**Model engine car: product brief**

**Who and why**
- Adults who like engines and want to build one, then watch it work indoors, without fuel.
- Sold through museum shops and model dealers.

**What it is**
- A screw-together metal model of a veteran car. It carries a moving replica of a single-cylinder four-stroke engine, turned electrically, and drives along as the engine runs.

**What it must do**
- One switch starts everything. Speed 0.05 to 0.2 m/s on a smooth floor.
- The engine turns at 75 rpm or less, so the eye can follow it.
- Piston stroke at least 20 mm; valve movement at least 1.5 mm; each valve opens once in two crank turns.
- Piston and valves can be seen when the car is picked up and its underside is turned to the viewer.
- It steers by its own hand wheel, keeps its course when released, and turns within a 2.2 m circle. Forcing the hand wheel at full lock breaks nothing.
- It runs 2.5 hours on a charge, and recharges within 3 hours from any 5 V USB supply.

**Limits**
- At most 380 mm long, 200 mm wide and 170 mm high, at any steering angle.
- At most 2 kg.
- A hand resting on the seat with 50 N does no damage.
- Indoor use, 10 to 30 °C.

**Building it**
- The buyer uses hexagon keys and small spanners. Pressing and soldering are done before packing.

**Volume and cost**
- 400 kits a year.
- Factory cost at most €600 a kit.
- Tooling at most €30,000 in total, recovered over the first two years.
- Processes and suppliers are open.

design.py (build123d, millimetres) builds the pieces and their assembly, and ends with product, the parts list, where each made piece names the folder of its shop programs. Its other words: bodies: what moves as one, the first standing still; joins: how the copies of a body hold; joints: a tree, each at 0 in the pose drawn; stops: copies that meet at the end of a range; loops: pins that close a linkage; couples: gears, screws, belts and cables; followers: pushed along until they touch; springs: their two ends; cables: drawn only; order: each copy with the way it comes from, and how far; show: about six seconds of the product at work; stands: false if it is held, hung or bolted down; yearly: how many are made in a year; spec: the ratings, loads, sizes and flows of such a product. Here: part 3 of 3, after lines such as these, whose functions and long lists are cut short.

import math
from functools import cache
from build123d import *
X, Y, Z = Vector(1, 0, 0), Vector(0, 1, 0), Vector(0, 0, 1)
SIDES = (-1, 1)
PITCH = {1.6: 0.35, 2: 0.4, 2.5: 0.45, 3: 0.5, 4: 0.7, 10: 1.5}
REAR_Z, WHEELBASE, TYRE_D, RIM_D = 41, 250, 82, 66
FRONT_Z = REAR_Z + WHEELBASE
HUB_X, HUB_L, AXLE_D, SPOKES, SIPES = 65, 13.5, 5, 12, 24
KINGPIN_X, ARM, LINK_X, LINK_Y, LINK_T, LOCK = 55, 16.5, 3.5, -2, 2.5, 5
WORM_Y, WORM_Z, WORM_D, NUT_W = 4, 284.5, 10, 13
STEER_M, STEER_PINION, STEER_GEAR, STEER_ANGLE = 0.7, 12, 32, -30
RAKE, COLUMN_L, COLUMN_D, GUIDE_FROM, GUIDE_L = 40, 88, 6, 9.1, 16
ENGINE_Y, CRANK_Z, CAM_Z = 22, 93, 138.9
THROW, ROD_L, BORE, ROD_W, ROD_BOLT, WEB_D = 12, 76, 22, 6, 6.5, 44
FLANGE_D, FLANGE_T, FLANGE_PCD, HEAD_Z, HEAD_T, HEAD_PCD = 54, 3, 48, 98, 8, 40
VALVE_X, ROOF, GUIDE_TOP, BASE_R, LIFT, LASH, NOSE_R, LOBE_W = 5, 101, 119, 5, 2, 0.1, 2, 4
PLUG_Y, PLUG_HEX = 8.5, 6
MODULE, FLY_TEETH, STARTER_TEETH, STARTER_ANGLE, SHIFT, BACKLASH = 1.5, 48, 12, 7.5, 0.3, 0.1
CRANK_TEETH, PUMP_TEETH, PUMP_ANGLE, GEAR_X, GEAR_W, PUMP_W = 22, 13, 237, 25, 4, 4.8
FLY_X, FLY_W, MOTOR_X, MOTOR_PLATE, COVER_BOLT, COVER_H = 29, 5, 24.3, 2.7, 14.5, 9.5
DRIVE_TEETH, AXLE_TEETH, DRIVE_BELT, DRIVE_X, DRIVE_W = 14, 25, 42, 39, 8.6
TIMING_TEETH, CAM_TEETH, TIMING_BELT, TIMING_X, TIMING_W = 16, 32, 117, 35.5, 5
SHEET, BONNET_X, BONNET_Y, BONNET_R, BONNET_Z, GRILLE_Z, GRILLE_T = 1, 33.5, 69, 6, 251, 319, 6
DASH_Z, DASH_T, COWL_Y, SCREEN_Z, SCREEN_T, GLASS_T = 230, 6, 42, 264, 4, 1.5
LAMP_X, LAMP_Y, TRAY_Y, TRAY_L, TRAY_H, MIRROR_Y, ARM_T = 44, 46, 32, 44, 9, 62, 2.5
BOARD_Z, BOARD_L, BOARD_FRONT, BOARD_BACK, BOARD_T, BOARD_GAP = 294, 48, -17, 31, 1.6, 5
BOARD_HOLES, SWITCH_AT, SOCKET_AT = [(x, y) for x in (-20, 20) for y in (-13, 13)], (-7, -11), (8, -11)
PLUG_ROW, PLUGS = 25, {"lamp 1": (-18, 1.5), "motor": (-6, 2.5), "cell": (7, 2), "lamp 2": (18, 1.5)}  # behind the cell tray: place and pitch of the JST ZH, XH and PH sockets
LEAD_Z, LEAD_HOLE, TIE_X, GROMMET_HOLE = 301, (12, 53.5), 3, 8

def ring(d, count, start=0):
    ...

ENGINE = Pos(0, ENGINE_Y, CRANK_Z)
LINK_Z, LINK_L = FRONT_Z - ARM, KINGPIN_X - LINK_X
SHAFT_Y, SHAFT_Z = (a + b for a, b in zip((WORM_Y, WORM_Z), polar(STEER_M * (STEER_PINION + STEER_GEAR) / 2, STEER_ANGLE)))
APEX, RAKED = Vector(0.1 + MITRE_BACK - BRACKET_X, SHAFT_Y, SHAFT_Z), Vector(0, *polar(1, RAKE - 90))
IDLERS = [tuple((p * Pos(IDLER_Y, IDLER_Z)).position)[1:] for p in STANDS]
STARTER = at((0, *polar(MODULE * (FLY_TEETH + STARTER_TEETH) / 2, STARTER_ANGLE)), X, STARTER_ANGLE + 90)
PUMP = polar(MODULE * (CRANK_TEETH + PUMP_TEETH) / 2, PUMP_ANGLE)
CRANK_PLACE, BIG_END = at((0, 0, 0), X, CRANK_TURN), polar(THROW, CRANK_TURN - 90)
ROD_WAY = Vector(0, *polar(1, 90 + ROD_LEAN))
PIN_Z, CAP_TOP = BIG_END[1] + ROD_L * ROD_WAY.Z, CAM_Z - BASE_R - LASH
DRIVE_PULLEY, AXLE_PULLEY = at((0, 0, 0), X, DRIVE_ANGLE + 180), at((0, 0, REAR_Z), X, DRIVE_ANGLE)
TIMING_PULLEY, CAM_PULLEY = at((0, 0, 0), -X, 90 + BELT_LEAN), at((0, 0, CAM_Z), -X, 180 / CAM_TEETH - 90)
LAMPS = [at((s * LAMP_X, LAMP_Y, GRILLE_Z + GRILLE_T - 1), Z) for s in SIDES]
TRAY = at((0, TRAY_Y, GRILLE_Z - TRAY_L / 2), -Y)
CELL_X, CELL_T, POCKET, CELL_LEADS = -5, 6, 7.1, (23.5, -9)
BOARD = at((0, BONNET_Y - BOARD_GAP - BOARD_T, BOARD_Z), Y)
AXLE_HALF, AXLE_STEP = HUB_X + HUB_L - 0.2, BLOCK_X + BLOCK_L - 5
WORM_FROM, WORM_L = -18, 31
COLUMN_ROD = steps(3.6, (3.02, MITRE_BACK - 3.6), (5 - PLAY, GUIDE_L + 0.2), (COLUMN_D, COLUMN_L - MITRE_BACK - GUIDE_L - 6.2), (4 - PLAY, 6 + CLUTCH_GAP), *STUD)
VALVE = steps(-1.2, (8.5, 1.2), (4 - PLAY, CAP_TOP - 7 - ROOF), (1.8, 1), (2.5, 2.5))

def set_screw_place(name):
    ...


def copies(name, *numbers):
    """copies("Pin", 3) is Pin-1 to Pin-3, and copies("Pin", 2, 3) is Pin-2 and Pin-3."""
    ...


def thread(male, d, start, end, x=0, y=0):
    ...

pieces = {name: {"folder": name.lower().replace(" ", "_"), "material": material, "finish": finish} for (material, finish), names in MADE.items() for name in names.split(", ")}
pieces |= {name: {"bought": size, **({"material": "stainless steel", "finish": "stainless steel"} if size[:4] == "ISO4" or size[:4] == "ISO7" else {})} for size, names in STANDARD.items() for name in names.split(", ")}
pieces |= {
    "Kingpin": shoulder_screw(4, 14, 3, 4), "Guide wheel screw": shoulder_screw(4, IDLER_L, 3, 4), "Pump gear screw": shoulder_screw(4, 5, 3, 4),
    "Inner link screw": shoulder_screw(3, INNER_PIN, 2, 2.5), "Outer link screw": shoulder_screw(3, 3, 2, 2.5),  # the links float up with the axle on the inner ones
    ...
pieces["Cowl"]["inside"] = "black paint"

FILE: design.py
for name, threads in {
    "Stub axle": [thread(True, 3, -5, -1), thread(True, 3, HUB_L + 1.2, HUB_L + 5.7)],
    "Rear axle": [thread(True, 3, s * (AXLE_HALF + 1), s * (AXLE_HALF + 5.5)) for s in SIDES],
    "Steering column": [thread(True, 3, COLUMN_ROD[-1][1] - 4.5, COLUMN_ROD[-1][1])],
    "Valve": [thread(True, 2.5, VALVE[-1][1] - 2.5, VALVE[-1][1])], "Valve cap": [thread(False, 2.5, -7, -2.7)],
    "Mock plug": [thread(True, 4, -5, -1.6)], "Head": [thread(False, 4, HEAD_Z + HEAD_T, ROOF, 0, PLUG_Y)],
    "Steering screw": [thread(True, WORM_D, WORM_FROM, WORM_FROM + WORM_L)],
    "Nut block": [{**thread(False, WORM_D, 0, 0), "from": [-NUT_W / 2, 0, 0], "to": [NUT_W / 2, 0, 0]}],
    **{name: [{**thread(False, 3, 0, 0), "from": [s * (HUB_X - KINGPIN_X), 0, 0], "to": [s * (HUB_X - KINGPIN_X - 5.8), 0, 0]}] for s, name in zip(SIDES, ("Timing side knuckle", "Flywheel side knuckle"))},
}.items():
    pieces[name]["threads"] = threads


def joint(name, kind, on, point, axis, **more):
    return {"name": name, "type": kind, "on": on, "moves": name, "at": list(point), "axis": list(axis), **more}


def put(names, way=None, travel=25, **more):
    """A step of assembly; a name without a number stands for its only copy."""
    names = [n if n[-1].isdigit() or n[0] == "@" else n + "-1" for n in ([names] if isinstance(names, str) else names)]
    return {"put": names, **({"from": list(way), "travel": travel} if way else {}), **more}


def pair(name, way, travel=25, each=1, first=1):
    """Two steps: the copies on the timing side come from -way, those on the flywheel side from +way."""
    return [put(copies(name, first + k * each, first + k * each + each - 1), way * s, travel) for k, s in enumerate(SIDES)]


def in_turn(*parts):
    return [step for part in parts for step in (part if isinstance(part, list) else [part])]


def group(name, *parts):
    return {"group": name, "steps": in_turn(*parts)}


def engine(*point):
    return (ENGINE * Pos(*point)).position


def screwed(name, place):
    return put(name, (place * Pos(0, 0, 1)).position - place.position, 12)


KNUCKLES, WORM_TURN = ("Timing side knuckle-1", "Flywheel side knuckle-1"), 360 * LOCK / PITCH[WORM_D]
HAND_TURN, SPRING_FIXINGS = WORM_TURN * STEER_PINION / STEER_GEAR, ("Spring screw washer", "Spring screw")


def lead(colour, plug, pole, *way):
    """A lead from one pole of a plug under the board, through (point, direction) pairs."""
    x, pitch = PLUGS[plug]
    start = (BOARD * Pos(x + pole * pitch / 2, PLUG_ROW)).position
    return {"d": 1, "finish": colour + " plastic", "through": [["frame", list(p), list(d)] for p, d in ((start, -Y), *way)]}


# The leads end in plugs of three sizes, which are pushed in from under the bonnet before it is screwed down
LEADS = [
    *[lead(colour, "cell", s, ((TRAY * Pos(*CELL_LEADS) * Pos(0, s, -7.5)).position, -Y), ((TRAY * Pos(CELL_X + 20.25, CELL_LEADS[1] + s, -3.6)).position, -X)) for s, colour in zip(SIDES, ("red", "black"))],
    *[lead(colour, "motor", s, *[((LEAD_HOLE[0] + s, LEAD_HOLE[1] - 3, z), -Z) for z in (DASH_Z + DASH_T, 147)], ((LEAD_HOLE[0] + 4 + s, 64, 130), -Z),
           ((ENGINE * STARTER * Pos(s * 0.5, -5.5, TIE_X + 2.5)).position, -X), ((ENGINE * STARTER * Pos(s * 4, 0, MOTOR_X - 27)).position, X)) for s, colour in zip(SIDES, ("yellow", "black"))],
    *[lead(colour, f"lamp {k}", t, ((s * BONNET_X, LAMP_Y + 0.6 * t, LEAD_Z), s * X), ((p * Pos(1.25 * t, 0, -11)).position, Z)) for k, s, p in zip((1, 2), SIDES, LAMPS) for t, colour in zip(SIDES, ("red", "black"))],
]
product = {
    "name": "Model engine car", "yearly": 400, "pieces": pieces,
    "stands": False,
    "bodies": {
        "frame": ["Frame-1"],  # with the leaf springs, shackles, beam and axle blocks, which give a little under load
        "motor": ["Motor shaft-1", "Starter pinion-1"],
        "crank": ["Crankshaft-1", *copies("Main bearing inner ring", 2), "Flywheel-1", "Drive pulley-1", "Drive set screw-1", "Pulley cap-1", *copies("Pulley cap screw", 2), "Timing pulley-1", "Timing set screw-1", "Crank gear-1",
                  "Timing pulley cap-1", "Timing cap screw with thread lock-1"],
        "rod": ["Connecting rod-1", "Rod cap-1", *copies("Rod screw", 2)],
        "piston": ["Piston-1", "Piston pin-1"],
        "cam": ["Camshaft-1", "Cam pulley-1", "Cam set screw-1", "Cam pulley cover-1", "Cam cover screw with thread lock-1"],
        "pump": ["Pump gear-1"],
        "axle": ["Rear axle-1", "Axle pulley-1", "Axle set screw-1", "Axle pulley flange-1", *copies("Flange screw", 3), *[c for n in ("Drive pin", "Axle spacer", "Axle bearing inner ring") for c in copies(n, 2)],
                 *[c for n in ("Wheel", "Tyre", "Wheel washer", "Wheel nut") for c in copies(n, 3, 4)]],
        "steer": ["Steering column-1", "Mitre gear-2", "Clutch wave washer-1", "Clutch washer-1", "Clutch nut-1"], "hand wheel": ["Hand wheel-1"],
        "cross shaft": ["Cross shaft-1", "Mitre gear-1", "Steering gear-1"],
        "steering screw": ["Steering screw-1", "Steering pinion-1"],
        "nut": ["Nut block-1"], "switch": ["Switch lever-1"],
        **{f"valve {k}": [f"Valve-{k}", f"Valve cap-{k}"] for k in (1, 2)},
        **{f"guide {k}": [f"Guide wheel-{k}"] for k in (1, 2)},
        **{f"link {k}": [f"Link-{k}", f"Inner link screw-{k}"] for k in (1, 2)},
        **{f"knuckle {k}": [KNUCKLES[k - 1], f"Stub axle-{k}", f"Wheel washer-{k}", f"Wheel nut-{k}", f"Outer link screw-{k}"] for k in (1, 2)},
        **{f"front wheel {k}": [f"Wheel-{k}", f"Tyre-{k}"] for k in (1, 2)},
    },
    "joins": [[f"{a}-{i}", f"{b}-{j}", how] for a, i, b, j, how in [  # gears are pressed on knurls; the starter pinion is driven by its flat and only kept on by glue
        ("Flywheel", 1, "Drive pulley", 1, "press"), ("Crank gear", 1, "Timing pulley", 1, "press"), ("Starter pinion", 1, "Motor shaft", 1, "glue"), ("Piston pin", 1, "Piston", 1, "press"),
        ("Steering pinion", 1, "Steering screw", 1, "press"), ("Steering gear", 1, "Cross shaft", 1, "press"), ("Mitre gear", 1, "Cross shaft", 1, "press"),
        ("Mitre gear", 2, "Steering column", 1, "press"), ("Cable tie", 1, "Gear motor", 1, "tie"), ("Lead bush", 1, "Dash", 1, "glue"), ("Switch", 1, "Circuit board", 1, "solder"),
        ("Foam pad", 1, "Cell tray", 1, "glue"),
        ("Main bearing outer ring", 1, "Timing side crankcase", 1, "press"), ("Main bearing outer ring", 2, "Flywheel side crankcase", 1, "press"),
        *[row for k in (1, 2) for row in (("Case dowel", k, "Timing side crankcase", 1, "press"), ("Axle bearing outer ring", k, "Axle block", k, "press"), ("Drive pin", k, "Rear axle", 1, "press"),
                                          ("Lamp bowl", k, "Grille", 1, "glue"), ("Headlamp LED", k, "Lamp bowl", k, "glue"))]]],
    "joints": [
        joint("motor", "hinge", "frame", (ENGINE * STARTER * Pos(0, 0, MOTOR_X)).position, X),
        joint("crank", "hinge", "frame", engine(0, 0, 0), X), joint("rod", "hinge", "crank", engine(0, *BIG_END), X),
        joint("piston", "slide", "frame", engine(0, 0, PIN_Z), Z, range=[ROD_L + s * THROW - PIN_Z for s in SIDES]),
        joint("cam", "hinge", "frame", engine(0, 0, CAM_Z), X), joint("pump", "hinge", "frame", engine(-GEAR_X, *PUMP), X), joint("axle", "hinge", "frame", (0, 0, REAR_Z), X),
        joint("steer", "hinge", "frame", APEX + RAKED * (GUIDE_FROM + GUIDE_L / 2), RAKED, range=[-HAND_TURN, HAND_TURN]),
        joint("hand wheel", "hinge", "steer", APEX + RAKED * (COLUMN_L - 3), RAKED, holds_by=["Clutch wave washer-1", "Hand wheel-1"]),  # slips at full lock, and spares the gears
        joint("cross shaft", "hinge", "frame", (0, SHAFT_Y, SHAFT_Z), X), joint("steering screw", "hinge", "frame", (0, WORM_Y, WORM_Z), X),
        joint("nut", "slide", "frame", (0, WORM_Y, WORM_Z), X, range=[-LOCK, LOCK]),
        joint("switch", "slide", "frame", (BOARD * Pos(*SWITCH_AT, BOARD_T + 4)).position, X, range=[0, 2]),
        *[row for k, s in zip((1, 2), SIDES) for row in (
            joint(f"valve {k}", "slide", "frame", engine(s * VALVE_X, 0, GUIDE_TOP - 5), -Z, range=[0, LIFT - LASH]),
            joint(f"guide {k}", "hinge", "frame", engine(-TIMING_X, *IDLERS[k - 1]), X),
            joint(f"link {k}", "hinge", "nut", (s * LINK_X, LINK_Y, LINK_Z), Y), joint(f"knuckle {k}", "hinge", "frame", (s * KINGPIN_X, 0, FRONT_Z), Y),
            joint(f"front wheel {k}", "hinge", f"knuckle {k}", (s * (HUB_X + HUB_L / 2), 0, FRONT_Z), X))],
    ],
    "stops": [{"joint": "steer", "at": s * HAND_TURN, "between": ["Nut block-1", other]} for s, other in zip(SIDES, ("Steering gear-1", "Cross shaft-1"))],
    "loops": [{"between": ["rod", "piston"], "at": list(engine(0, 0, PIN_Z)), "axis": list(X)},
              *[{"between": [f"link {k}", f"knuckle {k}"], "at": [s * KINGPIN_X, LINK_Y, LINK_Z], "axis": list(Y)} for k, s in zip((1, 2), SIDES)]],
    "couples": [
        {"follows": "crank", "drive": "motor", "ratio": -STARTER_TEETH / FLY_TEETH, "between": ["Flywheel-1", "Starter pinion-1"]},
        {"follows": "pump", "drive": "crank", "ratio": -CRANK_TEETH / PUMP_TEETH, "between": ["Pump gear-1", "Crank gear-1"]},
        {"follows": "cam", "drive": "crank", "ratio": TIMING_TEETH / CAM_TEETH, "between": ["Cam pulley-1", "Timing pulley-1"], "belt": "Timing belt-1"},
        {"follows": "axle", "drive": "crank", "ratio": DRIVE_TEETH / AXLE_TEETH, "between": ["Axle pulley-1", "Drive pulley-1"], "belt": "Drive belt-1"},
        *[{"follows": f"guide {k}", "drive": "crank", "between": [f"Guide wheel-{k}", "Timing pulley-1"], "belt": "Timing belt-1", "crossed": True} for k in (1, 2)],
        {"follows": "cross shaft", "drive": "steer", "ratio": 1, "between": ["Mitre gear-1", "Mitre gear-2"]},
        {"follows": "steering screw", "drive": "cross shaft", "ratio": -STEER_GEAR / STEER_PINION, "between": ["Steering pinion-1", "Steering gear-1"]},
        {"follows": "nut", "drive": "steering screw", "ratio": PITCH[WORM_D] / 360, "left": True, "between": ["Nut block-1", "Steering screw-1"]},
    ],
    "followers": [{"joint": f"valve {k}", "between": [f"Valve cap-{k}", "Camshaft-1"], "toward": -1} for k in (1, 2)],
    "springs": [{"copy": f"Valve spring-{k}", "from": ["frame", list(engine(s * VALVE_X, 0, GUIDE_TOP))], "to": [f"valve {k}", list(engine(s * VALVE_X, 0, CAP_TOP - 3))]} for k, s in zip((1, 2), SIDES)],
    "cables": LEADS,
    # Set screws, shoulder screws, stub axles, valve caps and all screws in turning parts go in with thread lock
    # The endless drive belt is looped over the loose rear axle's end, and goes edgewise through the rail's hollow onto the crank's pulley
    # The rear spring screws are tightened last, when the axle has lined up its blocks and its belt is taut
    "order": in_turn(
        group("crank", put("Crankshaft"), group("piston", put("Piston"), put("Connecting rod", -Z), put("Piston pin", -X)), put("@piston", ROD_WAY, 40), put("Rod cap", -ROD_WAY, 30), put(copies("Rod screw", 2), -ROD_WAY, 20)),
        group("flywheel half", put("Flywheel side crankcase"), put(["Main bearing outer ring-2", "Main bearing inner ring-2"], -X), put(["Gear motor", "Motor shaft"], -X, 40), put(copies("Motor screw", 2), X), put("Cable tie", in_place="tied")),
        group("head", put("Head"), put(copies("Valve", 2), -Z, 40), put(copies("Valve spring", 2), Z), put(copies("Valve cap", 2), Z), put("Mock plug", Z, 40), pair("Port flange", X), pair("Port screw", X, each=4)),
        group("timing pulley", put("Timing pulley"), put("Crank gear", X)),
        group("flywheel", put("Drive pulley"), put("Flywheel", -X)),
        group("engine", put("Timing side crankcase"), put(["Main bearing outer ring-1", "Main bearing inner ring-1"], X), put(copies("Case dowel", 2), X), put("@crank", X, 70), put("@flywheel half", X, 70),
              put(copies("Case screw", 4), X), put("Cylinder", Z, 50), [put(name, path=[[0, 0, 7], [*p, 7]]) for name, p in zip(copies("Cylinder screw", 4), ring(40, 4, 45))], put("@head", Z), put(copies("Head screw", 4), Z, 45),
              put("Camshaft", Z), put(copies("Cam cap", 2), Z), put(copies("Cam cap screw", 4), Z), put("Cam pulley", -X), screwed("Cam set screw", CAM_PULLEY * set_screw_place("cam")),
              put("@timing pulley", -X), screwed("Timing set screw", TIMING_PULLEY * set_screw_place("timing")), put("Pump gear", -X), put("Pump gear screw", -X),
              put(copies("Guide stand", 2), -X), put(copies("Stand screw", 4), -X), put("Timing belt", -X), put("Cam pulley cover", -X), put("Cam cover screw with thread lock", -X),
              put("Timing pulley cap", -X), put("Timing cap screw with thread lock", -X),
              put(copies("Guide wheel", 2), -X), put(copies("Guide wheel screw", 2), -X), put("@flywheel", X, 30), screwed("Drive set screw", DRIVE_PULLEY * set_screw_place("drive")),
              put("Pulley cap", X), put(copies("Pulley cap screw", 2), X), put("Starter pinion", X), put("Pinion cover", X), put(copies("Pinion cover screw", 2), X),
              put("Engine mount", -Z), put(copies("Mount screw", 2), -Z, 35)),
        *[group(f"axle block {k}", put(f"Axle block-{k}"), put([f"Axle bearing outer ring-{k}", f"Axle bearing inner ring-{k}"], X * s), put(f"Leaf spring-{k + 2}", Y),
                [put(copies(name, 2 * k + 3, 2 * k + 4), Y) for name in SPRING_FIXINGS]) for k, s in zip((1, 2), SIDES)],
        group("axle pulley", put("Axle pulley"), put("Axle pulley flange", X), put(copies("Flange screw", 3), -X)),
        group("rear axle", put("Rear axle"), put("@axle pulley", X, 60), screwed("Axle set screw", AXLE_PULLEY * set_screw_place("axle")), put("@axle block 1", -X, 40), put("@axle block 2", X, 40),
              pair("Axle spacer", X, 30), put(copies("Drive pin", 2), -Y)),
        group("front axle", put("Axle beam"), put(copies("Leaf spring", 2), Y), [put(copies(name, 4), Y) for name in SPRING_FIXINGS], put(KNUCKLES[0], -X), put(KNUCKLES[1], X), put(copies("Kingpin", 2), -Y), pair("Stub axle", X)),
        group("steering screw", put("Steering screw"), put("Steering pinion", X), put("Nut block", -X, 40)),
        group("cross shaft", put("Cross shaft"), put("Mitre gear-1", -X)),
        group("column", put("Column guide"), put("Steering column", RAKED), put("Mitre gear-2", -RAKED), [put(name, RAKED) for name in ("Hand wheel", "Clutch wave washer", "Clutch washer", "Clutch nut")]),
        group("steering", put("@steering screw"), put("@cross shaft", -X, 65), put("Steering gear", X), put("Timing side bracket", -X), put("Flywheel side bracket", X), put("@column", RAKED), put(copies("Guide screw", 2), -X)),
        group("board", put("Circuit board"), put(["Switch", "Switch lever"], Y)),
        group("grille", put("Grille"), put(copies("Lamp bowl", 2), Z), put(copies("Headlamp LED", 2), -Z), put("Cell tray", -Z), put(copies("Tray screw", 2), Z),
              put("Foam pad", -Y), put("Cell", -Y), put("Cell cover", -Y), put(copies("Cell cover screw", 2), -Y)),
        group("cowl", put("Cowl"), put("Hooter", X), put("Hooter screw", -X), put("Dash", -Z), pair("Dash screw", X, each=2), put("Lead bush", -Z), put("Mirror arm", -Z), put(copies("Mirror arm screw", 2), -Z), put("Mirror", Z, 8), put(copies("Mirror screw", 2), Z, 10)),
        group("windscreen", put("Windscreen frame"), put("Windscreen pane", -Z), put(copies("Pane screw", 4), -Z)),
        group("bonnet", put("Bonnet"), pair("Grommet", X), put("@cowl", Y, 40), put("@windscreen", Y, 40), pair("Windscreen screw", -X, 12, each=2), put(copies("Board spacer", 4), -Y, 50), put("@board", -Y, 55),
              put(copies("Board screw", 4), Y), put(copies("Board nut", 4), -Y, 45), put("@grille", Z, 50), pair("Grille screw", X, each=2)),
        group("seat", put("Seat"), put("Floor plate", -Y, 35), put(copies("Floor screw", 4), -Y, 35)),
        put("Frame"), put("@engine", Y, 70), put(copies("Mount screw", 3, 4), Y), put("Bridge screw", Z, 12),
        put("@rear axle", -Y, 60), put("Drive belt", in_place="wound"), pair("Hanger screw", X, first=3), pair("Outer shackle", X, first=3), put(copies("Inner shackle", 3, 4), -Y), pair("Shackle screw", X, each=2, first=5),
        put("@front axle", -Y, 40), pair("Hanger screw", X), pair("Outer shackle", X), put(copies("Inner shackle", 2), Y), pair("Shackle screw", X, each=2),
        put(copies("Sill", 2), Y), put(copies("Sill screw", 6), Y), put("@seat", Y, 60), put(copies("Seat screw", 4), Y, 55),
        put("@steering", Y, 50), put(copies("Bracket screw", 2), -Y), put(copies("Bracket foot screw", 2), Y), pair("Link", X, 60), put(copies("Inner link screw", 2), -Y), put(copies("Outer link screw", 2), Y),
        put("@bonnet", Y, 90), put(copies("Bonnet screw", 4), Y, 8),
        *[step for k, s in zip((1, 2, 3, 4), SIDES * 2) for step in (group(f"wheel {k}", put(f"Wheel-{k}"), put(f"Tyre-{k}", X * s)), put(f"@wheel {k}", X * s), put(f"Wheel washer-{k}", X * s), put(f"Wheel nut-{k}", X * s))],
    ),
    "show": [{"move": {"switch": 2}, "seconds": 0.4}, {"light": True, "seconds": 0.4}, {"move": {"motor": -5760}, "seconds": 3.5, "steady": True},
             {"move": {"steer": HAND_TURN}, "seconds": 0.8}, {"move": {"steer": -HAND_TURN}, "seconds": 1.2}, {"move": {"steer": 0}, "seconds": 0.6}],
    "spec": {"size": [167, 143, 340], "grams": 1500, "volts": 3.7, "watts": 0.81, "run_hours": 2.5},
}
